Hand-over note, visit to the children's gait start-up

They have the gait software and three clinics waiting, but no machine. They need a powered lower-limb exoskeleton for children, with driven hips, knees and ankles. An attendant walks behind, holds two handles and works the screen. First units must be with children within months, then 60 a year.

- Child: up to 65 kg. Hip to knee and knee to ankle each 280 to 380 mm; hips 250 to 330 mm wide. Lengths, hip width and leg supports are reset between children without tools.
- Motion: hip 20 degrees back to 95 forward, knee straight to 95, ankle 15 up and 20 down. The knee must swing through 50 degrees in half a second. No joint may ever pass its natural end.
- Loads: child and machine together on the ball of one foot; 440 N hanging in the harness if the legs give way; 500 N rearward on one handle when a stumble is caught.
- Mass: 24 kg. Width: 650 mm at most at the widest setting, for clinic doors.
- Power: 2.5 hours of walking at a mean draw of 110 W. They already own 36 V lithium chargers.
- Screen: their software runs on a tablet of 210 by 124 by 8 mm, which must face the attendant.
- Safety: a stop under the attendant's thumb that works without software. If power fails, the joints hold; afterwards each can be freed by hand without tools. IEC 80601-2-78 applies.
- Place: indoors on flat floors. Hard surfaces are wiped with disinfectant between children.

Our shop and suppliers are the usual ones for medical devices: welding, moulding, sheet metal, turning, casting, printing, sewing, milling, electronics assembly, grinding, tube work, painting and plating.

## Design

**What the legs must carry**

The hardest case is push-off. Child and machine weigh 65 + 24 = 89 kg, or 875 N. The ball of the foot lies 135 mm ahead of the ankle, so the ankle needs 875 × 0.135 = 118 N m.

The knee is worst in stance. With 390 mm links and 20 degrees of bend, it stands 390 × sin 10 = 68 mm ahead of the line from hip to ankle. That takes 875 × 0.068 = 59 N m. The hip swings about 19 kg of child's and machine's leg, centred some 0.3 m below it: at 45 degrees, 40 N m.

A 50 degree knee swing in 0.5 s peaks near 50 / 0.5 × 1.57 = 157 degrees/s.

**One drive, six times**

Six drives that share nearly all their pieces get the first machines out soonest. A flat 60 mm motor gives 0.36 N m steadily and 0.85 N m at its current limit. It feeds a size 20 strain wave reducer, whose crossed roller bearing also carries the limb.

Putting the motor in line with the reducer is simplest. But at 160:1 and 60% efficiency it gives 0.85 × 160 × 0.6 = 82 N m, too little for the ankle. It also adds about 21 mm to each side. So the motor sits beside the reducer and drives it through a 32 to 48 tooth belt, 1.5:1.

- Ankle: 240:1 in all, 0.85 × 240 × 0.6 = 122 N m. The reducer's limit is 120 N m. Speed is 4,800 / 240 = 20 rpm, or 120 degrees/s.
- Hip and knee: the ankle's ratio would be too slow for the knee. A 100:1 reducer makes 150:1 in all and 0.85 × 150 × 0.65 = 83 N m; I take 80 as the peak. The knee's 180 degrees/s needs 4,500 rpm.

Steady ratings are 34 N m at hip and knee and 52 N m at the ankle, so stance and push-off use the peak for part of each step.

The hollow input shaft lets a stalk bring the output's true angle out to a magnetic encoder.

**Holding when the power goes**

A spring-applied 0.7 N m brake sits on the reducer's input shaft, so a broken belt doesn't disable it. It holds 70 N m at hip and knee and 112 N m at the ankle, before gear friction. A latching lever through each cover frees it by hand.

The stop button has two contacts. One opens the supply relays; the other cuts the safety line that feeds the brakes and enables the gate supplies. No software lies between.

**An end that software can't pass**

A 10 mm hardened pin in each frame runs in a closed arc groove of the output arm, at 45 mm radius. It meets a polyurethane buffer 2.5 degrees before the end, then metal. At the ankle's peak the pin carries 120 / 0.045 = 2,670 N, about 16 mm out from its boss. That is 42 N m on 98 mm³, or 430 MPa, and a pin of 60 HRC yields above 1,500. Ranges are 25 back to 110 forward at the hip, 0 to 110 at the knee, and 20 up to 25 down at the ankle.

**Legs that grow**

A single telescopic tube needs a key against twist. Two 12 mm rods, 90 mm apart, need none, and take the knee's 80 N m as a push and pull of 890 N. In the shank, the ankle's 120 N m makes 1,330 N. They slide in reamed bores and are locked by one quick-release skewer per link. Thigh and shank each run from 270 to 390 mm.

The foot's centre lies 114 mm inboard of the rods. If all 875 N went through them, they would bend under 100 N m. Two rods with a 6.5 mm bore have 310 mm³ of section, so the stress is about 320 MPa. That calls for quenched and tempered 42CrMo4, which yields above 650 MPa.

At the pelvis, two 20 mm stainless tubes carry both legs. Each slide runs in bushes on the lower tube and clamps the upper one with a cam lever. The hip flanges stand 240 to 340 mm apart. A row of holes sets the hip 100 to 142 mm ahead of the tubes; that setting needs a key.

**Getting round the foot**

A stirrup beside the ankle would hold the footplate by one edge. I go behind the heel instead, to a post on the foot's centreline. The price is a longer lever.

The post's foot runs forward under the plate. At the rear plate screws, 95 mm behind the load, it sees 83 N m. With 30 mm of net width and 8.2 mm of thickness, that is 245 MPa if the plate takes nothing. 7075-T6 yields near 500 MPa but fatigues near 160, so the life of these tapped holes, with the plate's share, must be worked out before release.

**Room between the thighs**

At the narrowest hips, two full shells opened for stout thighs would meet between the legs. The thigh cuff therefore has a half shell outside, a short wing behind and a soft strap inside. With both cuffs fully opened, the wings still pass 26 mm apart. Cuffs lock by cam levers and knurled screws.

**Back, battery and handles**

A 6 mm laser-cut chassis carries tubes, battery, handles and spine plate. The 36 V, 9 Ah pack holds 324 Wh; the walk needs 110 × 2.5 = 275 Wh. The tablet lies in the sloping back of the upper housing.

The handle is one bent 20 by 3 mm tube of 6061. With 500 N on one grip, the clamp's edge sees 52 N m of bending and 50 N m of twist. On 597 mm³ that combines to about 115 MPa; 6061-T6 yields at 240.

In each leg, three 6 mm leads chain the lower housing to hip, knee and ankle, with power, CAN and the safety line. Loops hold the slack for the joints and slides.

**Making 60 a year**

- Frames, arms and blocks: 360 joint frames a year don't repay casting patterns, since the bearing seats need machining anyway. They are milled from 7075, or 6061 for the tube and corner blocks, mostly from two faces, with cutter radii in the inside corners.
- Covers and housings: 180 of each hand of cover don't justify moulds, and tooling would delay the first units. They are printed in PA12 powder, mostly with 2 to 2.5 mm walls, then filled and painted or dyed black.
- Plates: laser cut, with threads tapped in jigs.
- Shafts, rods and pelvic tubes: turned, then ground where they fit.
- Soles: pressed in a simple two-part rubber mould, the one mould needed.

**Assembly and service**

Each drive is built on the bench: bearings and shaft, reducer, board and brake, then motor and belt. Rods join the drives into a leg, and the covers close once the leads are plugged in. The legs slide onto the pelvic tubes and are kept by circlips. With the corset folded out of the way of its front screws, the lower housing draws off rearward to reach battery and fuses. A drive cover comes off with three screws on its inner side; the knee must be bent to reach its lowest, and at the ankle the heel cup leaves room there only for a short driver.

**Check against the brief**

- First units within months: to be confirmed with the suppliers of motors and reducers. The wider ankle drive, the covers for the finger traps, longer buffers and settable stops, all below, must be designed first.
- 65 kg child: to be tested with a dummy.
- Leg lengths, hip width, resetting without tools: met, 270 to 390 mm and 240 to 340 mm. The calf cuffs open fully only when the hips are set wide; at narrow hips they would meet. The foot's height, like the hip's depth, takes a key. The clinics must say which calves go with narrow hips, and whether they reset foot height and hip depth for each child.
- Joint ranges: met at hip, ankle and bent knee, by 5 degrees or more. Natural ends: the metal stops hold a drive's peak torque; a hit at full speed, with the motor's inertia behind it, is to be tested, but with longer buffers: at 4,500 rpm the rotor brings about 9 J, and at 80 N m the present 2 mm take under 4. A stiff child's narrower range has only software to guard it, and needs settable stops. The last 2.5 degrees to a straight knee press on its buffer; that effort is to be tested.
- Knee speed: met, 180 degrees/s against 157. Motor heat in long walks is to be tested.
- Mass, 24 kg: missed. My piece-by-piece estimate is 27.5 kg. Motors, reducers and battery alone make 7.5 kg. I see no cheap way to shed 3.5 kg: can the clinics accept 27.5 kg, plus what stronger ankles add?
- Ball of one foot: missed at that mass. 92.5 kg needs 122 N m against 120, so the ankle can give way under the child. At 24 kg it would pass by under 2%, too little to trust. The ankles need a size 25 reducer and a higher belt ratio, at some cost in weight and speed. At 85 mm across instead of 70, it takes a wider frame, arm and covers of the ankle's own, with the stop pin further out; pins and rods must be worked out again for the new peak. The rods are to be tested for fatigue at their engraved length marks and the hip's cross holes, and their clamps for slip.
- Harness 440 N and handle 500 N: the bar holds; clamps, harness standoffs, spine plate, chassis and pelvic tubes are to be proof loaded.
- Width: met. The leads bow out furthest, 290 mm from the middle, so 580 mm.
- 2.5 hours: met by a new pack, with 15% left; once aged by that much it must be replaced; mean draw to be measured.
- Tablet: met, in a rear-facing seat with 1.2 mm to spare all round. Chargers: right if they end at the pack's 42 V; their plug must fit a 5.5 by 2.1 mm socket, which is to be checked.
- Stop: free of software, but its contact has too little to spare. On a full pack the brakes alone draw 6 × 5 / 36 × 42 / 36 = 0.97 A of its 1 A, and the enable inputs of the gate supplies come on top; it needs a stronger one. Hand release: each lever frees its brake without tools, but the gear still drags; the effort to move a freed joint is to be tested.
- Holding without power: missed at the ankles; hips and knees are to be tested. Past 23 degrees of bend a standing knee needs more than its brake's 70 N m, so it may need a stronger one too. The ankle brake's 112 N m needs gear friction to reach 122. The ankles need a 1 N m brake, which holds 1 × 160 = 160 N m alone, but is larger and draws more current; its room and its supply must be worked out with the wider drive.
- Disinfectant: to be tested on the paint, ABS and polycarbonate. The cloth-faced pads are bonded and can't be taken off to wash; they need a wipeable facing.
- IEC 80601-2-78: missed at the finger traps; the rest is to be tested. The gaps behind hip and knee close to about 5 mm and have no guard, so they can crush a finger. Each needs a flexible cover that keeps fingers out over the joint's whole range. Whether it folds into those 5 mm and leaves the brake lever and leads free is to be tested.

**What must change before a child walks**

The model that follows still has the smaller ankle drives and brakes, bare gaps, short stop buffers and the 1 A stop contact. All of these hold up its release: no child walks in it before they are changed, and a stiff child must also wait for settable stops. The mass waits for the buyer's answer.

design.py (build123d, millimetres) builds the pieces and their assembly, and ends with product, the parts list, where each made piece names the folder of its shop programs. Its other words: bodies: what moves as one, the first standing still; joins: how the copies of a body hold; joints: a tree, each at 0 in the pose drawn; stops: copies that meet at the end of a range; couples: gears, screws, belts and cables; cables: drawn only; order: each copy with the way it comes from, and how far; show: about six seconds of the product at work; bends: pressed aside as the other moves; carries: the load of its use; yearly: how many are made in a year; spec: the ratings, loads, sizes and flows of such a product; drives: what moves each axis; balances: it walks, flies, swims or balances; tolerances: datums, sizes and fits that matter, by piece. Part 1 of 5:

FILE: design.py
"""A powered lower-limb exoskeleton for children, with driven hips, knees and ankles."""

import functools
import math
from collections import namedtuple

from build123d import *


# ---------------------------------------------------------------- skeleton and pose
THIGH, SHANK, ANKLE_HEIGHT = 297, 305, 85
LINK_MIN, LINK_MAX = 270, 390  # travel of thigh and shank
PELVIS_HALF, PELVIS_MIN, PELVIS_MAX = 135, 120, 170  # middle to the hip flange
LEG_Y = 78  # middle of the foot
LEAN, RIGHT_THIGH, RIGHT_SHANK, LEFT_THIGH = 8, 0, 13, 9  # degrees from plumb, top forward
HIP_RANGE, KNEE_RANGE, ANKLE_RANGE = (-25, 110), (0, 110), (-25, 20)

# ---------------------------------------------------------------- drive module
# X across the link, Y along it toward the motor, Z outward from the output arm's inner face.
ARM_T, FLANGE_R, FLANGE_T, RING_ROOM = 14, 38, 11.5, 72.5
OUTPUT_D, OUTPUT_PCD, OUTPUT_PAIR = 52, 40, 16  # size 20 strain wave gear: output pilot and bolt circle
REDUCER_D, REDUCER_PCD = 70, 62  # size 20 strain wave gear: circular spline and its bolt circle
OUTPUT_Z, OUTPUT_TOP, RING_Z, SPLINE_Z, REDUCER_TOP = 9, 20, 12, 36, 47  # the long cup, 38 from flange to spline
FRAME_Z, LEDGE_Z, FRAME_TOP, FRAME_HALF, FRAME_NECK, FRAME_FOOT = 45, 48, 51, 42, 40, -65
SLEEVE_Y, FRAME_END, SLEEVE_HALF, SLEEVE_Z, SEAM_Z = 84, 112, 55, 39, 66
RIB_Y, RIB_HALF, RIB_WAIST, MOTOR_ROOM = 43, 37.5, 34, 64
SKIRT_D, SKIRT_Z, KEEL_Y = 76, 33.5, (-6, 106)  # a skirt round the reducer, and a keel from it to each sleeve
ROD_D, ROD_BORE, ROD_PLAY, ROD_X, ROD_Z, ROD_ROOT, ROD_PIN_Y, SIGHT_D = 12, 6.5, 0.04, 45, 57, 86, 96, 4.2
TICK_PITCH, TICK_DEPTH, TICK_FIRST, TICKS = 10, 0.2, 120, 15  # the first from the joint's axis
SLIT, SKEWER_Y, SKEWER_Z, SKEWER_NUT = 1.5, 106, 45, 10
BEARING_BORE, BEARING_D, BEARING_W = 12, 21, 5  # 6801
BEARING_Z, SPACER_L, BOSS_TOP, LIP_D = 50.5, 5, 67, 18
CIRCLIP_GROOVE, CIRCLIP_W, CIRCLIP_SECTION = 21.7, 1.1, 1.75  # snap ring SB 21, which has no lugs
SHAFT_Z, SHAFT_SEAT, SHAFT_COLLAR, SHAFT_BORE, SHAFT_PRESS, SHAFT_CHAMFER, FLAT_DEPTH = 36, 11, 14.5, 8, 0.03, 0.4, 0.5
STALK_Z, STALK_D, STALK_FOOT, STALK_FOOT_L, STALK_TOP, MAGNET_D, MAGNET_H = 15, 7.6, 10, 8, 82.5, 6, 3
STALK_HEAD, STALK_HEAD_L, BOND_PLAY = 12, 2, 0.05
BRAKE_D, BRAKE_BORE, BRAKE_PLAY, BRAKE_Z, BRAKE_DISC_D, BRAKE_DISC_Z = 50, 26, 0.06, (59.5, 71), 42, (68, 69.8)  # its bore centres it on the bearings' boss
BRAKE_SEAT, BRAKE_FOOT, BRAKE_POST_D, SPIGOT_D, SPIGOT_HOLE = 57.6, 2.5, 8, 5.5, 6  # two posts of the frame reach through the drive board to its feet
HUB_FLATS, HUB_CORNERS, HUB_PLAY = 17, 22, 0.1  # the disc floats on a square hub
RELEASE_Z, RELEASE_RING, RELEASE_W, RELEASE_REACH, RELEASE_TAB = (66.3, 68.3), (47.2, 52), 5, 79, (2, 10, 7)  # the brake's hand lever
RELEASE_REST, RELEASE_SWING = 24, 12  # degrees from straight behind, toward the motor
BELT_PITCH, LARGE_TEETH, SMALL_TEETH, BELT_W, BELT_T = 3, 48, 32, 9, 1.3  # HTD 3M
PULLEY_Z, PULLEY_TOP, MOTOR_Y = 71.5, 82, 70.1  # centres for a belt of 87 teeth
MOTOR_D, MOTOR_Z, MOTOR_PCD, MOTOR_PILOT, MOTOR_SHAFT, PLATE_T = 60, 34, 40, 22, 8, 3
PLATE_X, PLATE_YS, PLATE_SLIDE = 31, (48, 92), 2
PIN_D, PIN_R, PIN_Z, PIN_L, PIN_HOLE, PIN_BOSS = 10, 45, 14.5, 40, 9.98, 17  # its hole from an undersize dowel reamer
TRACK_W, TRACK_WALL, TRACK_Z, TRACK_FLOOR = 12, 3, (9, 29), 13  # the closed groove that the stop pin runs in
BUFFER_Z, BUFFER_L, BUFFER_SQUEEZE = 21, 8, 2  # a buffer stands on a step at each end of it, and gives so much before the pin meets that step
PEDESTAL_Y, PEDESTAL_TOP = (-53, -39.7), 54.7  # cools the transistors and ends the rods' travel
BOARD_Z, BOARD_T, STANDOFF_L, STANDOFF_X, BOARD_SCREWS = 55.5, 1.6, 25, 30.5, ((27, -46), (33.5, 24.5))
DRIVE_BOARD, DRIVE_TAB = (37, 29, -53, 28), (21, 37.5)  # half width, top, bottom, centre hole; half width and end of its tab
DRIVE_PLUGS = {"bus a": (-32.5, -11), "bus b": (32.5, -11), "link a": (-31, -22), "link b": (31, -22), "phases": (0, -30.5), "hall": (-22, 24),
               "encoder": (-4, 32), "brake": (12, 32)}
PAD_SIZE, PAD_Y = (42, 11, 1), -46.5  # the board squeezes it by a fifth
ENCODER_BOARD, ENCODER_PLUG = (34.5, 9, 8, 36), (0, 31)  # half length, half width, half tab, tab end
COVER_SCREWS, COVER_SCREW_Z, TONGUE_SCREW = [(28, 36), (-28, 36), (0, -60)], 40, (37, 99)
WALL, DOME_WALL, PANEL_Z, DOME_Z, CROWN_Z, DOME_R, CROWN_EDGE, CROWN_FOOT = 2.5, 2, 30, 80, 91, 12, 6, 4
LOBE_X, LOBE_R, NOSE_Y, NOSE_R, FRONT_X, CHIN_R, SHOULDER_Y, REAR_SLANT = -5, 70, 60, 52, 58, 25, 72, 16
CROWN_R, CROWN_YS, TONGUE_HALF, DIMPLE_D, DIMPLE_YS = 42, (0, 62), 52.5, 8, (-18, 16, 50)
PORT_D, PORT_ALONG, PORT_Z, CABLE_D, CORES_D, CABLE_X = 12, 24, 45, 6, 4.4, 46.5
TIE_Y, TIE_W, TIE_T, LOOP_R, BOOT_FLANGE, BOOT_L = 62, 2.5, 1, 35, 1.5, 10
ELBOW_R, ELBOW_ANGLES = 19, (30, 75)  # the bend of the lead in a swept boot; its slant at the wall and at the boot's mouth

# ---------------------------------------------------------------- links and cuffs
BRIDGE_L, BRIDGE_SCREW, BRIDGE_CUFF_Y, BRIDGE_SKEWER_Y, THIGH_LEVER_X = 26, (33, 58), 124, 132, -12
BLOCK_Y, BLOCK_END, BLOCK_Z, BLOCK_PAD_HALF, BLOCK_CUFF_Y, BLOCK_SKEWER_Y, SHANK_LEVER_X, CLIP_Y = -88, -144, 30, 42, -132, -123.5, -20, -138
BLOCK_RIM, BLOCK_SEAT, SEAT_PLAY = 31.5, 33.5, 0.05  # the knee arm's seat
BLOCK_WINDOW, BLOCK_FLOOR, BLOCK_SCREWS = (66, 28, -105), 39, [(x, y) for x in (-15, 15) for y in (-98, -113)]
SHANK_ROD_ROOT, SOCKET_R, SOCKET_Y = 91, 9, -112  # the rods bottom in two round sockets
KNEE_ARM_END, KNEE_ARM_HALF, KNEE_TAPER, KNEE_TAPER_Y = -120, 25, 12, -52
TOOTH_PITCH, TOOTH_DEPTH, TOOTH_MESH = 4, 1.2, 0.8  # a cuff arm seats on the lands of its link's serration, and two teeth index it
TOOTH_RELIEF, TOOTH_OFFSET = 0.3, 12  # their flanks stand clear, so that only the seat bears; their place each side of the stud
CUFF_ARM_H, CUFF_ARM_T, CUFF_ARM_TIP, CUFF_ARM_END, CUFF_ARM_NECK, CUFF_ARM_FACE, CUFF_STUD = 22, 9, 3, 44, 16, (42, 6), 45
SLIDER_T, SLIDER_R, KNOB_EDGE, KNOB_PITCH, KNOB_D = 8, 48, 7, 22, 20  # the cuff's width is set behind it
SLIDER_RAMP = (3, 13)  # the calf's slider keeps its thickness up to the rivets, and thins between these two x
SHELL_RIVETS = [(18, s * 5) for s in (-1, 1)]
CUFF_T, CUFF_R, CUFF_CORNER, CUFF_FRONT, CUFF_RIVET, CUFF_GAP, PAD_T = 3, 40, 26, 46, 36, 0.5, 8
# half width and what it opens by, reach behind and before the link, place of the lever, height of the link's serrated face, from it to the shell, end of the arm's bar
Cuff = namedtuple("Cuff", "half wider rear height front lever seat reach bar")
THIGH_CUFF, CALF_CUFF = Cuff(60, 24, 62, 66, 100, THIGH_LEVER_X, SLEEVE_Z, 29, 0), Cuff(55, 36, 54, 84, 82, SHANK_LEVER_X, BLOCK_Z, 23, -15)
WING_END, WING_RIVETS, WING_SUNK, WING_BEND = -33, (-14, -26), 8, 16  # behind the thigh, whose inner side has only the soft strap
THIGH_STRAP_W, THIGH_STRAP_OUT, CALF_PAD_OVER = 60, 7, 8  # the strap's middle lies so far outside the cuff's; the calf's pads stand so far above their shells
KEEPER_W, KEEPER_XS = 34, (-18, 22)  # two loops of webbing on the thigh strap's side
STRAP_T, STRAP_W, STRAP_PAD_W, STRAP_FLAT, STRAP_GAP, STRAP_TAIL, RIVET_D, PLAIN_WASHER, WAVE_WASHER = 3, 30, 50, 26, 2, 9, 4, 0.8, 0.5
STRIP_W, STRIP_T, STRIP_TOOTH, STRIP_PITCH, BUCKLE_FLOOR = 20, 3, 1.2, 5, 1.5

# ---------------------------------------------------------------- foot: X forward, Z up, from the ankle axis
HEEL_BLOCK_X, HEEL_BLOCK_Z, HEEL_BLOCK_L, HEEL_BEVEL = (-92, -76), (15, 53), 84, 6  # with the toes down, it stays 45 behind the shank's axis
HEEL_SCREW_PITCH, HEEL_STEPS, HEEL_GROOVE, ANKLE_TAIL_R = 13, 2, 3, 14  # each step in the ankle arm's row of holes lowers the foot by that pitch
POST_X, POST_T, POST_W, POST_CRANK, POST_SLOPE = -69, 15, 40, -1, 17
POST_ROOT, POST_FOOT_T, POST_TOE, POST_TOE_T = -40, 11, 76, 7  # the post's foot tapers forward inside the sole
POST_SCREW_PITCH = 20
SOLE_T, FOOTPLATE_T, FOOT_HALF, HEEL_X, TOE_X, BALL_X, TOE_UP, TOE_BEND, TOE_R = 14, 6, 48, -49, 183, 135, 15, 60, 31
SOLE_X, SOLE_R, SOLE_END, TREAD_DEPTH, TREAD_W, TREAD_PITCH, TREADS = -74, 30, 152, 7, 8, 24, 6
CELL_DEPTH, SOLE_RIB_W, RIB_TREAD_DEPTH = 9, 47, 2  # under the post's foot the tread is shallow
POST_SCREWS, CUP_SCREWS = [(x, y) for x in (40, 68) for y in (-11, 11)], [(x, y) for x in (-20, 22) for y in (-28, 28)]
CUP_T, CUP_R, CUP_END, CUP_HIGH, CUP_LOW, CUP_STEP, CUP_TOP_SCREW = 3, 38, 40, 67, 40, (1.5, 42), (8, -11)
INSOLE_T, INSOLE_GROOVES = 3, range(78, 160, 26)
INSTEP_RIVET, INSTEP_ANGLE, INSTEP_REACH = (20, -43), 38, 96
CUP_STUDS, CUP_STUD = [(-3, 22), (-3, 31)], (5, 1.2)  # two rivet heads in each side, in one with the cup
TOE_STRAP_X, TOE_STRAP_W, TOE_STRAP_H, TOE_STRAP_T, TOE_STRAP_R, TOE_PAD_W = 120, 25, 54, 1.5, 28, 42
HEEL_COVER, HEEL_COVER_Z, HEEL_COVER_PITCH = (46, 54, 8), -44, 34

# ---------------------------------------------------------------- trunk: X forward, Z up, from the hip axis
TUBE_D, TUBE_WALL, TUBE_PLAY, TUBE_X, TUBE_ZS = 20, 2, 0.05, -100, (-37, 59)
TUBE_GROOVE, TUBE_GROOVE_W, TUBE_END = 19, 1.3, 3  # DIN 471 for a 20 shaft
BUSH_D, BUSH_L = 23, 15  # wrapped bush ISO 3547, 20 x 23
BAR_X, BAR_Z, BAR_W, PELVIS_STUD_X = (-123, -84), (-53, 75), (-12, 28), -115
TUBE_HALF = PELVIS_MAX + BAR_W[1] + TUBE_END
TAIL_X, TAIL_ZS, TAIL_R, TAIL_ROOT, TAIL_END = -92, (-12, 34), 7, -74, -146  # the hip arm's tongue and its two screws
DEPTH_PITCH, DEPTH_STEPS = 14, 3  # each step sets the hip's axis further ahead of the back
TUBE_PAD_T, TUBE_PAD_LIP = 5, 4
CORNER_X, CORNER_Z, CORNER_SCREW_ZS, CORNER_SCREW_W, LID_T, LID_EDGE = -158, (-26, 48), (-2, 24), 20.5, 2, 4
CHASSIS_X, CHASSIS_T = -111, 6  # front face
CHASSIS_EDGE = [(92, -55), (97, -12), (97, 115), (87, 160), (69, 202)]
TUBE_BLOCK_Y, TUBE_BLOCK_Z, TUBE_BLOCK_FRONT, TUBE_BLOCK_WAIST, TUBE_BLOCK_SCREW_ZS, CHEEK_SCREW_ZS = (80, 103), (-55, 77), -86, -94, (-14, 36), (0, 22)
CHEEK_T, CHEEK_COVER_X, CHEEK_COVER_Z, CHEEK_COVER_H, CHEEK_COVER_SCREW = 5, (-194, -159), (-24, 64), 22, (-166, 30)
LOWER_RIM, LOWER_R = -105, 32
LOWER_ROWS = [(-55, 96, -184), (-12, 101, -194), (31, 102, -197), (74, 102, -198), (117, 101, -197), (160, 92, -193), (202, 74, -186)]  # height, half width, back
LOWER_BOSS, BOTTOM_BOSS, TOP_BOSS = (91, 120), (-176, 50), (58, 192)
SEAM_X, SEAM_W, SEAM_DEPTH, LOWER_PANEL = -140, 1, 0.6, ((64, -40, 10), (68, 110, 60), (44, 186, 10))  # the seam round both housings; the sunk panel behind
BOTTOM_T, BOTTOM_LIP, BOTTOM_SCREW, BOTTOM_PORT, JACK_X = 2.5, -188, (30, -19), (-135, 72), -150
LIP_HALF, LIP_NOTCH, SWITCH_AT, SWITCH_BODY = 36, 8, (-150, -34), (19, 12.7, 17)
CAP_T, CAP_LIP, NECK_X, NECK_HALF, GUSSET_HALF, GUSSET_SCREW = 5, -200, (-153, -129), 30, 22, (-158, 212)
UPPER_HALF, UPPER_RIM, UPPER_Z, UPPER_EDGE, FRONT_T = 116, -108, (246, 439), 10, 3
UPPER_TOP_X, UPPER_CREST, UPPER_BOTTOM_X = -169, (-196, 305), -186
UPPER_FOOT_HALF, UPPER_TAPER_Z = 98, 300
UPPER_SIDE_SCREWS = [(s * y, z) for s in (-1, 1) for y, z in ((110, 427), (110, 366), (110, 305), (98, 264))]
UPPER_TOP_SCREWS = [(y, 433) for y in (-68, 0, 68)]
UPPER_SCREWS = UPPER_SIDE_SCREWS + UPPER_TOP_SCREWS
REAR_SCREW, REAR_SEAT, REAR_POST_X = (86, 263), -182, -179.5  # sunk in the lower corners of the back; each meets a post of the front panel
SOUND_SLOT_X, SOUND_SLOT_YS = (-165, -128), range(40, 76, 7)
TABLET, TABLET_DOWN, TABLET_SUNK, TABLET_RIM = (210, 124, 8), 70, 4.5, 7  # 8 inch tablet
TABLET_ROOM, GASKET_T, GASKET_SQUEEZE = 1.2, 1.5, 0.5
USB_PLUG, USB_AT = (7, 24, 6.5), 34  # flat right-angle plug: out from the tablet's edge, along it, thick; its place on that edge
USB_TONGUE, USB_GRIP = (6.65, 8.25, 2.4), 0.05  # USB Type-C; what the socket's springs give
KEY_NOTCH = (40, 90)  # bares the keys in the tablet's upper edge
KEYPAD, KEYPAD_AT = (20, 94, 1.5), (-138, 358)
SPINE_WINDOW, SPINE_CHAMFER = (128, 348, 36), 0.4  # centres and width of its window, which lies under the pads
SPINE_T, SPINE_HALF, SPINE_Z, SPINE_SCREWS = 6, 42, (88, 425), [(s * 32, z) for s in (-1, 1) for z in (350, 412)]
LUMBAR_SCREWS, LUMBAR_GAP, LUMBAR_T = [(s * 30, z) for s in (-1, 1) for z in (102, 185)], 18, 2
BATTERY, BATTERY_Z, BATTERY_EARS = (52, 150, 115), 52, [(s * 85, z) for s in (-1, 1) for z in (6, 98)]
BATTERY_WINDOW, WINDOW_FLANGE = (45, -50, 38, 12), 1.5  # half width, bottom, top and corner, from the pack's middle
CAGE_PLAY, CAGE_EAR_T, BATTERY_PAD_T, BATTERY_PAD_SQUEEZE = 0.8, 6, 3, 1
POWER_BOARD, POWER_Z, POWER_HOLES, POWER_STANDOFF = (104, 70), 153, (45, 29), 35
POWER_PLUGS = {"battery": (-44, -12), "right leg": (32, -28), "left leg": (9, -28), "charge": (-46, 14), "switch": (-32, 29), "stop": (46, 14),
               "main": (22, 29)}
MAIN_BOARD, MAIN_AT, MAIN_HOLES = (100, 64), (-121, 298), (45, 28)
MAIN_PLUGS = {"power": (8, -26), "buttons": (-16, -26), "keypad": (44, 4), "tablet": (28, 26)}
HANDLE_D, HANDLE_WALL, HANDLE_Y, HANDLE_Z, HANDLE_BEND = 20, 3, 180, 160, 60
GRIP_D, GRIP_WRAP, HEAD_Z, HEAD_SOCKET, HEAD_D, HEAD_RISE, HEAD_TILT, HEAD_SCREW_ZS = 31, 50, 310, 22, 29, 37, 16, (5, 12)
STOP_D, STOP_FACE, STEP_D, COLLAR_BORE, COLLAR_H = 16, 21, 12, 25, 5  # the stop's flat head and the guard round it
SADDLE, GROMMET_Y, GROMMET_D, BUTTON_WALL, BUTTON_GRIP = (20, 20, 32), 26, 6, 2.7, 3
CLAMP_Y, CLAMP_W, CLAMP_HALF, CLAMP_BACK, CLAMP_SCREW = 66, 18, 23, -16, 16.5
CORSET_T, CORSET_HALF, CORSET_FRONT, CORSET_R, CORSET_BACK_Z, CORSET_FRONT_Z, BELT_ZS, BELT_WIDTH = 5, 108, 114, 56, (45, 202), (14, 158), (35, 137), 38
BELT_TAIL, BELT_BUCKLE, CORSET_TONGUE, CORSET_TONGUE_Z = 240, -22, (38, 80), (20, 152)  # tails and tongue let the corset out from 700 to 910 of girth
SIDE_STRAP_AT, SIDE_STRAP_ANGLE, SIDE_STRAP_L = (-138, 85), 37, 165
BACK_PAD_T, BACK_PAD_Z, BACK_PAD_HALF, YOKE_T, LUMBAR_HALF, LUMBAR_Z = 20, (206, 385), 98, 1.5, 54, (80, 198)
HARNESS_Y, HARNESS_T, HARNESS_W, HARNESS_Z, HARNESS_R, HARNESS_TURN, HARNESS_CHEST, CHEST_DOWN = 43, 5, 46, (310, 365), 66, 162, 74, 45
WEBBING_W, WEBBING_T, WEBBING_LAP, WEBBING_START, WEBBING_ROOT, WEBBING_TAIL, CHEST_TAIL = 25, 1.5, 38, 45, 58, 110, 45
WEBBING_LIFT, WEBBING_RAMP, WEBBING_BEND = 8, 25, 10  # it passes over the upper belt
LOCK_W, LOCK_BARS, LOCK_GAP, CHEST_BAR, CHEST_BAR_D = 32, (-12, 2), 5, 17, 3
SHOULDER_SCREW, LINER_T, LINER_HALF, LINER_Z, LARGE_WASHER = (34, 332), 5, 50, (84, 352), (5.3, 15, 1.2)


def sin(angle):
    return math.sin(math.radians(angle))


def cos(angle):
    return math.cos(math.radians(angle))


def polar(radius, angle):
    return radius * cos(angle), radius * sin(angle)


def both_sides(x, y):
    return [(-x, y), (x, y)]


def left_and_right(x, y):
    return [(x, -y), (x, y)]


def mid(pair):
    return (pair[0] + pair[1]) / 2


HIP_HEIGHT = ANKLE_HEIGHT + THIGH * cos(RIGHT_THIGH) + SHANK * cos(RIGHT_SHANK)
LEFT_SHANK = math.degrees(math.acos((HIP_HEIGHT - ANKLE_HEIGHT - THIGH * cos(LEFT_THIGH)) / SHANK))
OUTPUT_SCREWS = [polar(OUTPUT_PCD / 2, 45 + 90 * k + s * OUTPUT_PAIR) for k in range(4) for s in (-1, 1)]
REDUCER_SCREWS = [polar(REDUCER_PCD / 2, 22.5 + 45 * k) for k in range(8)]
MOTOR_SCREWS = [polar(MOTOR_PCD / 2, 90 + 120 * k) for k in range(3)]
PLATE_SCREWS = [(s * PLATE_X, y) for s in (-1, 1) for y in PLATE_YS]
STANDOFFS = [(s * STANDOFF_X, 0) for s in (-1, 1)]
BOARD_POSTS = [(s * x, y) for x, y in BOARD_SCREWS for s in (-1, 1)]
POWER_POSTS = [(s * POWER_HOLES[0], t * POWER_HOLES[1]) for s in (-1, 1) for t in (-1, 1)]
MAIN_POSTS = [(s * MAIN_HOLES[0], t * MAIN_HOLES[1]) for s in (-1, 1) for t in (-1, 1)]
SEAT_TOP, BELT_Z, BOARD_TOP = BEARING_Z + 2 * BEARING_W + SPACER_L, mid((PULLEY_Z, PULLEY_TOP)), BOARD_Z + BOARD_T
BOSS_D, ENCODER_Z, CABLE_Z = BRAKE_BORE - BRAKE_PLAY, BRAKE_SEAT + BRAKE_FOOT + STANDOFF_L, PANEL_Z + WALL + CABLE_D / 2
ROD_LENGTH, SHANK_ROD_LENGTH = (LINK_MAX - root - SLEEVE_Y for root in (ROD_ROOT, SHANK_ROD_ROOT))
CHASSIS_BACK, FOOTPLATE_Z = CHASSIS_X - CHASSIS_T, SOLE_T - ANKLE_HEIGHT
HANDLE_X, CORSET_X = CHASSIS_BACK - HANDLE_D / 2, CHASSIS_X + SPINE_T + BACK_PAD_T + YOKE_T
LOWER_Z = (LOWER_ROWS[0][0], LOWER_ROWS[-1][0])
SCREEN_TILT = math.degrees(math.atan2(UPPER_TOP_X - UPPER_CREST[0], UPPER_Z[1] - UPPER_CREST[1]))
SCREEN = Plane((UPPER_TOP_X - TABLET_DOWN * sin(SCREEN_TILT), 0, UPPER_Z[1] - TABLET_DOWN * cos(SCREEN_TILT)), x_dir=(0, 1, 0),
               z_dir=(cos(SCREEN_TILT), 0, -sin(SCREEN_TILT)))
PORT = Plane((LOBE_X - LOBE_R * cos(REAR_SLANT) + PORT_ALONG * sin(REAR_SLANT), LOBE_R * sin(REAR_SLANT) + PORT_ALONG * cos(REAR_SLANT), PORT_Z),
             z_dir=(-cos(REAR_SLANT), sin(REAR_SLANT), 0))
BUTTON = Plane((-25 * cos(HEAD_TILT), 0, HEAD_RISE + 25 * sin(HEAD_TILT)), x_dir=(0, 1, 0), z_dir=(-cos(HEAD_TILT), 0, sin(HEAD_TILT)))
UP, DOWN, AHEAD, BACK, LEFT, RIGHT = (0, 0, 1), (0, 0, -1), (1, 0, 0), (-1, 0, 0), (0, 1, 0), (0, -1, 0)


# ---------------------------------------------------------------- sketches and features that many pieces use
def outline(*corners):
    """A closed sketch through (x, y) or (x, y, corner radius)."""
    with BuildSketch() as sketch:
        with BuildLine():
            Polyline(*[c[:2] for c in corners], close=True)
        make_face()
        for x, y, radius in (c for c in corners if len(c) == 3 and c[2]):
            fillet(sketch.vertices().sort_by_distance((x, y, 0))[0], radius)
    return sketch.sketch


def mirrored_outline(*corners):
    """The same, from its half at positive x."""
    return outline(*corners, *[(-c[0], *c[1:]) for c in reversed(corners) if c[0]])


def patch(xs, ys, radius=0):
    """A rectangle between two x and two y."""
    return outline(*[(x, y, radius) for x, y in ((min(xs), min(ys)), (max(xs), min(ys)), (max(xs), max(ys)), (min(xs), max(ys)))])


def band(span, width, corner):
    return patch(span, (-width / 2, width / 2), corner)


def centred(wide, high, corner=0):
    return band((-wide / 2, wide / 2), high, corner)


def discs(d, points=((0, 0),)):
    with BuildSketch() as sketch:
        with Locations(*points):
            Circle(d / 2)
    return sketch.sketch


def wrapped(*circles):
    """What a band encloses that runs anticlockwise round circles (x, y, radius)."""
    normals = []
    for a, b in zip(circles, circles[1:] + circles[:1]):
        run = Vector(b[0] - a[0], b[1] - a[1])
        normals.append(math.degrees(math.atan2(run.Y, run.X) - math.acos(max(-1, min(1, round((a[2] - b[2]) / run.length, 12))))))
    on = lambda circle, angle: Vector(circle[:2]) + Vector(polar(circle[2], angle))
    with BuildSketch() as sketch:
        with BuildLine():
            for k, circle in enumerate(circles):
                start, after = normals[k - 1], circles[(k + 1) % len(circles)]
                ThreePointArc(on(circle, start), on(circle, start + (normals[k] - start) % 360 / 2), on(circle, normals[k]))
                if (on(circle, normals[k]) - on(after, normals[k])).length > 0.001:
                    Line(on(circle, normals[k]), on(after, normals[k]))
        make_face()
    return sketch.sketch


def blended(radius, *sketches):
    """Sketches united, with the cutter's radius in every inside corner."""
    with BuildSketch() as sketch:
        add(list(sketches))
        offset(amount=radius)
        offset(amount=-radius)
    return sketch.sketch


def pad(sketch, span, plane=Plane.XY, mode=Mode.ADD):
    """Extrudes a sketch between two heights over a plane."""
    return extrude(plane.offset(min(span)) * sketch, amount=abs(span[1] - span[0]), dir=plane.z_dir, mode=mode)


def pocket(sketch, span, plane=Plane.XY):
    return pad(sketch, span, plane, Mode.SUBTRACT)


def turned(*profile):
    """A solid of revolution about Z from (radius, z)."""
    with BuildPart() as body:
        revolve(Plane.XZ * outline(*profile), Axis.Z)
    return body.part


def ring(bore, d, span):
    return turned((bore / 2, span[0]), (d / 2, span[0]), (d / 2, span[1]), (bore / 2, span[1]))


def cushion(sketch, span, radius, end=-1, plane=Plane.XY):
    """An extrusion whose top (end -1) or bottom (end 0) edge is rounded."""
    with BuildPart() as body:
        pad(sketch, span, plane)
        fillet(body.faces().sort_by(Axis(plane.origin, plane.z_dir))[end].edges(), radius)
    return body.part


def other_hand(part):
    with BuildPart() as body:
        add(mirror(part, Plane.YZ, mode=Mode.PRIVATE))
    return body.part


# Holes are listed once: the design cuts them and the programs drill them. counter: (diameter, depth); sink: diameter at 90 degrees.
Drilling = namedtuple("Drilling", "kind d at way depth through counter sink flat")
PITCH = {3: 0.5, 4: 0.7, 5: 0.8, 6: 1, 8: 1.25}
CLEAR = {3: 3.4, 4: 4.5, 5: 5.5, 6: 6.6, 8: 8.5}
LEAD_IN, DRILL_POINT = 0.5, 140


def holes(kind, d, depth, points, way=DOWN, through=False, counter=None, sink=None, flat=False):
    """kind: drill, tap, ream or bore. Reamed and bored holes get a lead-in. flat: its floor is square."""
    sink = d + 2 * LEAD_IN if kind in ("ream", "bore") else sink
    return [Drilling(kind, d, tuple(p), way, depth, through, counter, sink, flat or kind == "bore") for p in points]


def level(points, z):
    return [(x, y, z) for x, y in points]


def tap_drill(hole):
    """Diameter and depth of the drill before a blind tap."""
    return round(hole.d - PITCH[hole.d] + 0.01, 1), hole.depth + 3 * PITCH[hole.d]


def drill(table):
    """Cuts a table of holes."""
    cutters = []
    for hole in table:
        r = hole.d / 2
        if hole.counter:
            profile = [(hole.counter[0] / 2, 0), (hole.counter[0] / 2, hole.counter[1]), (r, hole.counter[1])]
        else:
            profile = [(hole.sink / 2, 0), (r, hole.sink / 2 - r)] if hole.sink else [(r, 0)]
        profile.append((r, hole.depth))
        if hole.kind == "tap" and not hole.through:
            core, deep = tap_drill(hole)
            profile += [(core / 2, hole.depth), (core / 2, deep)]
        point = 0 if hole.through or hole.flat else profile[-1][0] / math.tan(math.radians(DRILL_POINT / 2))
        cutters.append(Plane(hole.at, z_dir=hole.way) * turned((0, 0), *profile, (0, profile[-1][1] + point)))
    add(cutters, mode=Mode.SUBTRACT)


# Sheet and cloth: a flat blank, its thickness, and from x = 0 its straights (length) and bends (angle, inner radius). both: the same toward -x.
Blank = namedtuple("Blank", "flat t steps both", defaults=((), False))


def k_factor(radius, t):
    return 0.38 if radius <= t else 0.43 if radius <= 3 * t else 0.5


def developed(steps, t):
    """Length of straights and bends in the flat."""
    return sum(math.radians(abs(s[0])) * (s[1] + k_factor(s[1], t) * t) if isinstance(s, tuple) else s for s in steps)


def formed(blank):
    """The blank with its bends made."""
    place, sections = Location(), []
    for k, step in enumerate(blank.steps):
        span = developed(blank.steps[:k], blank.t), developed(blank.steps[: k + 1], blank.t)
        with BuildSketch() as strip:
            add(blank.flat)
            add(patch(span, (-999, 999)), mode=Mode.INTERSECT)
        with BuildPart() as section:
            if isinstance(step, tuple):
                box, centre = strip.sketch.bounding_box(), blank.t + step[1] if step[0] > 0 else -step[1]
                revolve(Plane.YZ * patch((box.min.Y, box.max.Y), (0, blank.t)), Axis((0, 0, centre), RIGHT if step[0] > 0 else LEFT), abs(step[0]))
                onward = Pos(0, 0, centre) * Rot(0, -step[0], 0) * Pos(0, 0, -centre)
            else:
                pad(Pos(-span[0], 0) * strip.sketch, (0, blank.t))
                onward = Pos(step, 0, 0)
        sections.append(place * section.part)
        place *= onward
    with BuildPart() as body:
        add(sections) if sections else pad(blank.flat, (0, blank.t))
        if blank.both:
            mirror(about=Plane.YZ)
    return body.part


def pierced(sketch, *openings):
    with BuildSketch() as flat:
        add(sketch)
        add(list(openings), mode=Mode.SUBTRACT)
    return flat.sketch


def slot(a, b, width):
    return wrapped((*a, width / 2), (*b, width / 2))


def arc_slot(radius, angles, width):
    with BuildSketch() as sketch:
        with BuildLine(mode=Mode.PRIVATE) as middle:
            CenterArc((0, 0), radius, angles[0], angles[1] - angles[0])
        SlotArc(middle.edge(), width)
    return sketch.sketch


def within(sketch, bound):
    with BuildSketch() as common:
        add(sketch)
        add(bound, mode=Mode.INTERSECT)
    return common.sketch


# ================================================================ drive module, six alike
def clamp_holes(y):
    """One skewer crosses both slits; its hole is drilled from both sides."""
    return [h for s in (-1, 1) for h in holes("drill", CLEAR[5], SLEEVE_HALF, [(s * SLEEVE_HALF, y, SKEWER_Z)], (-s, 0, 0), through=True)]


def rod_holes(span):
    return holes("ream", ROD_D, span[1] - span[0], [(s * ROD_X, span[1], ROD_Z) for s in (-1, 1)], RIGHT, through=True)


def sight_holes(y, depth):
    """Over each rod, to read its ticks by."""
    return holes("drill", SIGHT_D, depth, level(both_sides(ROD_X, y), SEAM_Z))


def rod_slits(span):
    for s in (-1, 1):
        pocket(patch((s * ROD_X - SLIT / 2, s * ROD_X + SLIT / 2), span), (SLEEVE_Z, ROD_Z))


FRAME_HOLES = [
    *holes("bore", REDUCER_D, REDUCER_TOP - SKIRT_Z, [(0, 0, SKIRT_Z)], UP),
    *holes("bore", BEARING_D, SEAT_TOP - REDUCER_TOP, [(0, 0, REDUCER_TOP)], UP),
    *holes("drill", CLEAR[4], FRAME_TOP - REDUCER_TOP, level(REDUCER_SCREWS, FRAME_TOP), through=True),
    *holes("drill", 4, FRAME_TOP - FRAME_Z, level(COVER_SCREWS, FRAME_TOP), through=True),
    *holes("ream", PIN_HOLE, PEDESTAL_TOP - SKIRT_Z, [(0, -PIN_R, SKIRT_Z)], UP, through=True),
    *holes("tap", 3, BRAKE_SEAT - REDUCER_TOP, level(STANDOFFS, BRAKE_SEAT), through=True),
    *holes("tap", 3, 7.5, level(BOARD_POSTS, BOARD_Z) + level(PLATE_SCREWS, SEAM_Z)),
    *holes("tap", 3, 6, level(both_sides(*TONGUE_SCREW), SKIRT_Z), UP),
    *holes("tap", 5, 13.5, [(s * BRIDGE_SCREW[0], FRAME_END, BRIDGE_SCREW[1]) for s in (-1, 1)], RIGHT),
    *sight_holes(ROD_PIN_Y, 17),  # at the hip, a screw through each of them pins the rod
    *rod_holes((SLEEVE_Y, FRAME_END)),
    *clamp_holes(SKEWER_Y),
]


def frame_outline(half=FRAME_HALF, neck=FRAME_NECK, end=FRAME_END):
    return mirrored_outline((8, FRAME_FOOT, 6), (half, -46, 4), (half, MOTOR_Y), (neck, SLEEVE_Y - 4), (neck, end))


def make_joint_frame():
    """Carries reducer, input bearings, brake, motor and both rods."""
    plate = frame_outline()
    deck = within(plate, mirrored_outline((RIB_HALF, FRAME_FOOT), (RIB_HALF, MOTOR_Y), (RIB_WAIST, SLEEVE_Y - 4), (RIB_WAIST, FRAME_END)))
    sleeves = patch((-SLEEVE_HALF, SLEEVE_HALF), (SLEEVE_Y, FRAME_END), 2)
    ribs = mirrored_outline((RIB_HALF, RIB_Y, 3), (RIB_HALF, MOTOR_Y), (RIB_WAIST, SLEEVE_Y - 4), (RIB_WAIST, FRAME_END))
    keels = [within(plate, patch((s * RIB_WAIST, s * FRAME_HALF), KEEL_Y, 2)) for s in (-1, 1)]
    skirt = [discs(SKIRT_D), discs(PIN_BOSS, [(0, -PIN_R)]), *keels]
    pedestal = within(plate, patch((-FRAME_HALF, FRAME_HALF), PEDESTAL_Y))
    with BuildPart() as frame:
        pad(blended(3.5, *skirt), (SKIRT_Z, SLEEVE_Z))
        pad(blended(3.5, *skirt, sleeves), (SLEEVE_Z, FRAME_Z))
        pad(blended(3.5, plate, sleeves), (FRAME_Z, LEDGE_Z))
        pad(blended(3.5, deck, pedestal, sleeves), (LEDGE_Z, FRAME_TOP))
        pad(blended(3.5, ribs, sleeves), (FRAME_TOP, SEAM_Z))
        pocket(patch((-24, 24), (RIB_Y - 1, MOTOR_Y)), (FRAME_TOP, SEAM_Z))
        pocket(discs(MOTOR_ROOM, [(0, MOTOR_Y)]), (SLEEVE_Z, SEAM_Z))
        pad(blended(3.5, pedestal, discs(PIN_BOSS, [(0, -PIN_R)])), (FRAME_TOP, PEDESTAL_TOP))
        pad(discs(7, BOARD_POSTS), (FRAME_TOP, BOARD_Z))
        pad(discs(BRAKE_POST_D, STANDOFFS), (FRAME_TOP, BOARD_Z))
        pad(discs(SPIGOT_D, STANDOFFS), (BOARD_Z, BRAKE_SEAT))
        pad(discs(BOSS_D), (FRAME_TOP, BOSS_TOP))
        pocket(discs(LIP_D), (FRAME_Z, BOSS_TOP))
        pocket(discs(CIRCLIP_GROOVE), (BEARING_Z - CIRCLIP_W, BEARING_Z))
        drill(FRAME_HOLES)
        rod_slits((SLEEVE_Y, FRAME_END))
    return frame.part


def make_input_shaft():
    """Hollow, so that the encoder's stalk passes through"""
    seat, journal, c = (SHAFT_SEAT + SHAFT_PRESS) / 2, BEARING_BORE / 2, SHAFT_CHAMFER
    with BuildPart() as shaft:
        add(turned((SHAFT_BORE / 2, SHAFT_Z), (seat - c, SHAFT_Z), (seat, SHAFT_Z + c), (seat, REDUCER_TOP), (SHAFT_COLLAR / 2, REDUCER_TOP),
                   (SHAFT_COLLAR / 2, BEARING_Z),
                   (journal, BEARING_Z), (journal, PULLEY_TOP - c), (journal - c, PULLEY_TOP), (SHAFT_BORE / 2, PULLEY_TOP)))
        pocket(patch((-journal, journal), (-journal, FLAT_DEPTH - journal)), (BOSS_TOP, PULLEY_TOP))  # for the brake's hub and the pulley's set screw
    return shaft.part


SPACER_D, SPACER_BORE = BEARING_D - 0.15, LIP_D


def make_bearing_spacer():
    """Parts the two outer rings"""
    with BuildPart() as spacer:
        add(ring(SPACER_BORE, SPACER_D, (0, SPACER_L)))
    return spacer.part


MAGNET_SEAT, MAGNET_SUNK = MAGNET_D + 0.1, 2.5


def make_encoder_stalk():
    """Brings the output's angle out through the input shaft"""
    foot, head, top = (STALK_FOOT - BOND_PLAY) / 2, STALK_Z - STALK_HEAD_L, STALK_Z + STALK_FOOT_L
    with BuildPart() as stalk:
        add(turned((0, head), (STALK_HEAD / 2, head), (STALK_HEAD / 2, STALK_Z), (foot, STALK_Z), (foot, top - LEAD_IN), (foot - LEAD_IN, top),
                   (STALK_D / 2, top), (STALK_D / 2, STALK_TOP), (0, STALK_TOP)))
        pocket(discs(MAGNET_SEAT), (STALK_TOP - MAGNET_SUNK, STALK_TOP))
    return stalk.part


MOTOR_PLATE_HOLES = holes("drill", CLEAR[3], PLATE_T, level(MOTOR_SCREWS, PLATE_T), through=True, sink=6.8)


def motor_plate_blank():
    rise, half = mid((PLATE_YS[1], -PLATE_YS[0])), PLATE_SLIDE / 2
    slots = [slot((s * PLATE_X, t * rise - half), (s * PLATE_X, t * rise + half), CLEAR[3]) for s in (-1, 1) for t in (-1, 1)]
    return Blank(pierced(patch((-PLATE_X - 4.5, PLATE_X + 4.5), (-rise - 5.5, rise + 5.5), 5.5), discs(MOTOR_PILOT + 0.3), *slots), PLATE_T)


def make_motor_plate():
    """Slides in its slots to tension the belt"""
    with BuildPart() as plate:
        add(formed(motor_plate_blank()))
        drill(MOTOR_PLATE_HOLES)
    return plate.part


def thermal_pad_blank():
    return Blank(patch((-PAD_SIZE[0] / 2, PAD_SIZE[0] / 2), (-PAD_SIZE[1] / 2, PAD_SIZE[1] / 2), 1), PAD_SIZE[2])


def make_thermal_pad():
    return formed(thermal_pad_blank())


def drive_board_outline():
    half, top, bottom, hole = DRIVE_BOARD
    edge = mirrored_outline((half - 6, bottom, 2), (half, bottom + 10, 2), (half, top, 3), (DRIVE_TAB[0], top, 2), (*DRIVE_TAB, 3))
    return pierced(edge, discs(hole), discs(SPIGOT_HOLE, STANDOFFS))


def encoder_board_outline():
    long, wide, tab, end = ENCODER_BOARD
    return mirrored_outline((long, -wide, 4), (long, wide, 4), (tab, wide, 2), (tab, end, 2))


def bare_board(sketch, screws):
    with BuildPart() as board:
        pad(sketch, (0, BOARD_T))
        pocket(discs(3.2, screws), (0, BOARD_T))
    return board.part


def make_drive_board():
    return bare_board(drive_board_outline(), BOARD_POSTS)


def make_encoder_board():
    return bare_board(encoder_board_outline(), STANDOFFS)


CHIN = (FRONT_X - CHIN_R, -math.sqrt((LOBE_R - CHIN_R) ** 2 - (FRONT_X - CHIN_R - LOBE_X) ** 2))


def cover_outline(inset=0):
    return wrapped((LOBE_X, 0, LOBE_R - inset), (*CHIN, CHIN_R - inset), (0, NOSE_Y, NOSE_R - inset))


def tray_outline(inset=0):
    """The lobe, a straight front and a slanted rear, up to the shoulders."""
    corner, y = 7, SHOULDER_Y - 7
    rear = LOBE_X - (LOBE_R - corner - y * sin(REAR_SLANT)) / cos(REAR_SLANT)
    return wrapped((LOBE_X, 0, LOBE_R - inset), (*CHIN, CHIN_R - inset), (FRONT_X - corner, y, corner - inset), (rear, y, corner - inset))


def dome(inset):
    """The cover's body; outside, its raised panel is blended into it."""
    with BuildPart() as body:
        add(cushion(cover_outline(inset), (SEAM_Z, DOME_Z - inset), DOME_R - inset))
        add(cushion(slot((0, CROWN_YS[0]), (0, CROWN_YS[1]), 2 * (CROWN_R - inset)), (SEAM_Z, CROWN_Z - inset), CROWN_EDGE - inset))
        if not inset:
            fillet(body.edges(Select.NEW), CROWN_FOOT)
    return body.part


def release_notch():
    """What the brake's lever sweeps; its two flanks end the swing."""
    flank = lambda angle, s: [Vector(along, s * RELEASE_W / 2).rotate(Axis.Z, 180 - angle) for along in (BRAKE_D, 2 * BRAKE_D)[::-s]]
    return outline(*[(p.X, p.Y) for p in flank(RELEASE_REST, -1) + flank(RELEASE_REST - RELEASE_SWING, 1)])


@functools.cache
def make_outer_cover_a():
    """For the right knee, right ankle and left hip."""
    with BuildPart() as room:
        add(dome(DOME_WALL))
        pocket(discs(8, COVER_SCREWS), (SEAM_Z, CROWN_Z))
    with BuildPart() as cover:
        add(dome(0))
        pad(tray_outline(), (SEAM_Z, SEAM_Z + 1.8))
        add(room.part, mode=Mode.SUBTRACT)
        pad(discs(8, COVER_SCREWS), (FRAME_TOP, SEAM_Z))  # screw bosses
        pocket(discs(2.8, COVER_SCREWS), (FRAME_TOP, FRAME_TOP + 14))
        pocket(release_notch(), (SEAM_Z, RELEASE_Z[1] + 0.4))
    return cover.part


def make_outer_cover_b():
    return other_hand(make_outer_cover_a())


@functools.cache
def make_inner_panel_a():
    """The tray under the outer cover; its tongue guards the rod clamps."""
    floor, end, roof = PANEL_Z + WALL, (SHOULDER_Y - 4, SHOULDER_Y + 1), SLEEVE_Y - 0.4
    tongue = lambda inset, stop: patch((inset - TONGUE_HALF, TONGUE_HALF - inset), (SHOULDER_Y - 10, stop - inset), 4 - inset)
    with BuildPart() as panel:
        add(cushion(tray_outline(), (PANEL_Z, SEAM_Z), 5, end=0))
        pad(tongue(0, FRAME_END), (PANEL_Z, SLEEVE_Z - 0.4))
        pad(patch((-TONGUE_HALF, TONGUE_HALF), (end[0], roof)), (floor, SLEEVE_Z + WALL))
        add(cushion(tray_outline(WALL), (floor, SEAM_Z), 5 - WALL, end=0), mode=Mode.SUBTRACT)
        pocket(tongue(WALL, FRAME_END), (floor, SLEEVE_Z))
        pocket(within(frame_outline(FRAME_HALF + 0.4, FRAME_NECK + 0.4), patch((-FRAME_HALF - 1, FRAME_HALF + 1), (end[0], roof))), (SLEEVE_Z, SEAM_Z))
        for s in (-1, 1):
            pocket(outline((s * FRAME_NECK, roof - 4), (s * (FRAME_NECK + 4), roof), (s * FRAME_NECK, roof)), (SLEEVE_Z, SEAM_Z))
            pocket(slot((s * ROD_X, ROD_Z), (s * ROD_X, SEAM_Z), ROD_D + 3.2), [-y for y in end], Plane.XZ)
            pocket(Pos(s * (CABLE_D + TIE_T) / 2 - CABLE_X, TIE_Y) * centred(TIE_T + 0.6, TIE_W + 1), (PANEL_Z, floor))  # for the thigh cable's tie
        pocket(Pos(-CABLE_X, FRAME_END) * centred(CABLE_D + 0.4, 3 * WALL), (floor, SLEEVE_Z))  # way for the thigh cable
        pad(discs(11, COVER_SCREWS), (floor, FRAME_Z))
        pad(discs(9, both_sides(*TONGUE_SCREW)), (floor, SKIRT_Z))
        drill(holes("drill", 4, FRAME_Z - PANEL_Z, level(COVER_SCREWS, PANEL_Z), UP, True, counter=(7.8, COVER_SCREW_Z - PANEL_Z)))
        drill(holes("drill", CLEAR[3], SKIRT_Z - PANEL_Z, level(both_sides(*TONGUE_SCREW), PANEL_Z), UP, True, sink=6.8))
        pocket(discs(REDUCER_D + 1), (PANEL_Z, floor))
        pocket(discs(PIN_D + 1, [(0, -PIN_R)]), (PANEL_Z, floor))
        pocket(discs(PORT_D), (-WALL - 1, 1), PORT)
        pocket(discs(DIMPLE_D, [(FRONT_X + DIMPLE_D / 2 - 1.3, y) for y in DIMPLE_YS]), (PANEL_Z, PANEL_Z + 14))  # recesses along the front edge
    return panel.part


def make_inner_panel_b():
    return other_hand(make_inner_panel_a())


# ================================================================ links
Rod = namedtuple("Rod", "root length holes")
THIGH_ROD = Rod(ROD_ROOT, ROD_LENGTH, holes("tap", 8, 14, [(0, 0, ROD_LENGTH)], DOWN) + holes("tap", 4, ROD_D, [(ROD_D / 2, 0, ROD_PIN_Y - ROD_ROOT)], BACK, True))
SHANK_ROD = Rod(SHANK_ROD_ROOT, SHANK_ROD_LENGTH, holes("tap", 8, 14, [(0, 0, SHANK_ROD_LENGTH)], DOWN) + holes("tap", 8, 15, [(0, 0, 0)], UP))


def ticks(rod):
    return [TICK_FIRST - rod.root + k * TICK_PITCH for k in range(TICKS)]


def link_rod(rod):
    """Z runs from its fixed end."""
    r, bore = (ROD_D - ROD_PLAY) / 2, ROD_BORE / 2
    with BuildPart() as tube:
        add(turned((bore, 0), (r - LEAD_IN, 0), (r, LEAD_IN), (r, rod.length - LEAD_IN), (r - LEAD_IN, rod.length), (bore, rod.length)))
        for z in ticks(rod):
            pocket(outline((r - TICK_DEPTH, z), (r + TICK_DEPTH, z - 2 * TICK_DEPTH), (r + TICK_DEPTH, z + 2 * TICK_DEPTH)), (-r, r), Plane.XZ)
        drill(rod.holes)
    return tube.part


def make_link_rod():
    return link_rod(THIGH_ROD)


def make_shank_rod():
    return link_rod(SHANK_ROD)


BRIDGE_SPAN, BLOCK_SPAN = (FRAME_END, FRAME_END + BRIDGE_L), (BLOCK_END, BLOCK_Y)
BRIDGE_HOLES = [
    *rod_holes(BRIDGE_SPAN),
    *clamp_holes(BRIDGE_SKEWER_Y),
    *sight_holes(BRIDGE_CUFF_Y, SEAM_Z - ROD_Z),
    *holes("drill", CLEAR[5], BRIDGE_L, [(s * BRIDGE_SCREW[0], BRIDGE_SPAN[1], BRIDGE_SCREW[1]) for s in (-1, 1)], RIGHT, True, counter=(9.5, 6)),
]


LINK_TEETH = list(range(SHANK_LEVER_X - TOOTH_OFFSET, TOOTH_OFFSET - SHANK_LEVER_X + 1, TOOTH_PITCH))


def serration(face):
    """The grooves in a link's inner face, seen along them."""
    root, mouth = face + TOOTH_DEPTH, TOOTH_DEPTH + 0.05
    with BuildSketch() as grooves:
        add([outline((x, root), (x - mouth, root - mouth), (x + mouth, root - mouth)) for x in LINK_TEETH])
    return grooves.sketch


def make_thigh_bridge():
    """Locks the thigh's length and carries the thigh cuff in a serrated slot."""
    with BuildPart() as bridge:
        pad(patch((-SLEEVE_HALF, SLEEVE_HALF), BRIDGE_SPAN, 2), (SLEEVE_Z, SEAM_Z))
        pocket(slot(*both_sides(THIGH_LEVER_X, BRIDGE_CUFF_Y), 7), (SLEEVE_Z, SEAM_Z))
        pocket(serration(SLEEVE_Z), [-y for y in BRIDGE_SPAN], Plane.XZ)
        drill(BRIDGE_HOLES)
        rod_slits(BRIDGE_SPAN)
    return bridge.part

BLOCK_HOLES = [
    *holes("ream", ROD_D, -SHANK_ROD_ROOT - BLOCK_END, [(s * ROD_X, BLOCK_END, ROD_Z) for s in (-1, 1)], LEFT, flat=True),
    *holes("drill", CLEAR[8], BLOCK_Y + SHANK_ROD_ROOT, [(s * ROD_X, BLOCK_Y, ROD_Z) for s in (-1, 1)], RIGHT, True),
    *clamp_holes(BLOCK_SKEWER_Y),
    *holes("drill", CLEAR[5], BLOCK_FLOOR - BLOCK_SEAT, level(BLOCK_SCREWS, BLOCK_FLOOR), through=True),
    *[h for s in (-1, 1) for h in holes("tap", 4, 13, [(s * SLEEVE_HALF, CLIP_Y, SKEWER_Z)], (-s, 0, 0))],
]


BLOCK_TEETH_SPAN = (BLOCK_END, KNEE_ARM_END - 2)


def knee_arm_outline(more=0):
    return wrapped((0, 0, FLANGE_R + more), *[(s * (KNEE_ARM_HALF - 6), KNEE_ARM_END + 6, 6 + more) for s in (-1, 1)])


def socket_section():
    """The block's upper end, seen along the rods: a flank at 45 degrees carries each socket."""
    x, z = ROD_X + SOCKET_R * cos(45), ROD_Z - SOCKET_R * sin(45)
    with BuildSketch() as section:
        add(slot(*both_sides(ROD_X, ROD_Z), 2 * SOCKET_R))
        add(mirrored_outline((BLOCK_PAD_HALF, BLOCK_RIM), (BLOCK_PAD_HALF, z - x + BLOCK_PAD_HALF, 4.5), (x, z), (ROD_X, ROD_Z)))
    return section.sketch


def make_shank_block():
    """Seats on the knee arm, holds the shank rods, and carries the calf cuff in a serrated slot."""
    wide, high, y = BLOCK_WINDOW
    with BuildPart() as block:
        pad(patch((-SLEEVE_HALF, SLEEVE_HALF), BLOCK_SPAN, 2), (SLEEVE_Z, SEAM_Z))
        pad(patch((-BLOCK_PAD_HALF, BLOCK_PAD_HALF), BLOCK_SPAN), (BLOCK_RIM, SLEEVE_Z))
        pad(patch((-BLOCK_PAD_HALF, BLOCK_PAD_HALF), BLOCK_TEETH_SPAN), (BLOCK_Z, BLOCK_RIM))
        pocket(serration(BLOCK_Z), [-y for y in BLOCK_TEETH_SPAN], Plane.XZ)
        pocket(knee_arm_outline(SEAT_PLAY), (BLOCK_RIM, BLOCK_SEAT))
        pocket(patch((-wide / 2, wide / 2), (y - high / 2, y + high / 2), 6.5), (BLOCK_FLOOR, SEAM_Z))
        pocket(slot(*both_sides(SHANK_LEVER_X, BLOCK_CUFF_Y), 9), (BLOCK_Z, SEAM_Z))
        pocket(pierced(patch((-SLEEVE_HALF, SLEEVE_HALF), (SLEEVE_Z, SEAM_Z)), socket_section()), (-BLOCK_Y, -SOCKET_Y), Plane.XZ)
        drill(BLOCK_HOLES)
        rod_slits(BLOCK_SPAN)
    return block.part


OUTPUT_HOLES = [
    *holes("bore", OUTPUT_D, FLANGE_T - OUTPUT_Z, [(0, 0, FLANGE_T)]),
    *holes("drill", CLEAR[5], OUTPUT_Z, level(OUTPUT_SCREWS, 0), UP, True, counter=(9.5, 5.5)),
]


def track_ends(stops, beyond):
    """stops: where the pin stands at the ends of the joint's range, in degrees from the arm's X. beyond: how much further, as a chord."""
    angle = 2 * math.degrees(math.asin(beyond / 2 / PIN_R))
    return stops[0] - angle, stops[1] + angle


def buffer_angles(stops):
    return track_ends(stops, (PIN_D + TRACK_W) / 2 - BUFFER_SQUEEZE)


def track(stops, wall=TRACK_WALL):
    return arc_slot(PIN_R, buffer_angles(stops), TRACK_W + 2 * wall)


def flanged(shape, stops, *raised):
    """An output arm. Its groove ends in metal just where the range does; the panel roofs it, so no finger gets between pin and buffer."""
    with BuildPart() as arm:
        pad(shape, (0, TRACK_Z[0]))
        pad(blended(6.5, shape, track(stops)), (TRACK_Z[0], ARM_T))
        pad(blended(6.5, track(stops), *raised) if raised else track(stops), (ARM_T, TRACK_Z[1]))
        pocket(discs(RING_ROOM), (FLANGE_T, TRACK_Z[1]))
        pocket(track(stops, 0), (BUFFER_Z, TRACK_Z[1]))
        pocket(arc_slot(PIN_R, track_ends(stops, (PIN_D - TRACK_W) / 2), TRACK_W), (TRACK_FLOOR, BUFFER_Z))
    return arm.part


KNEE_STOPS = [a - 90 for a in KNEE_RANGE]
KNEE_ARM_HOLES = OUTPUT_HOLES + holes("tap", 5, 12.5, level(BLOCK_SCREWS, BLOCK_SEAT))
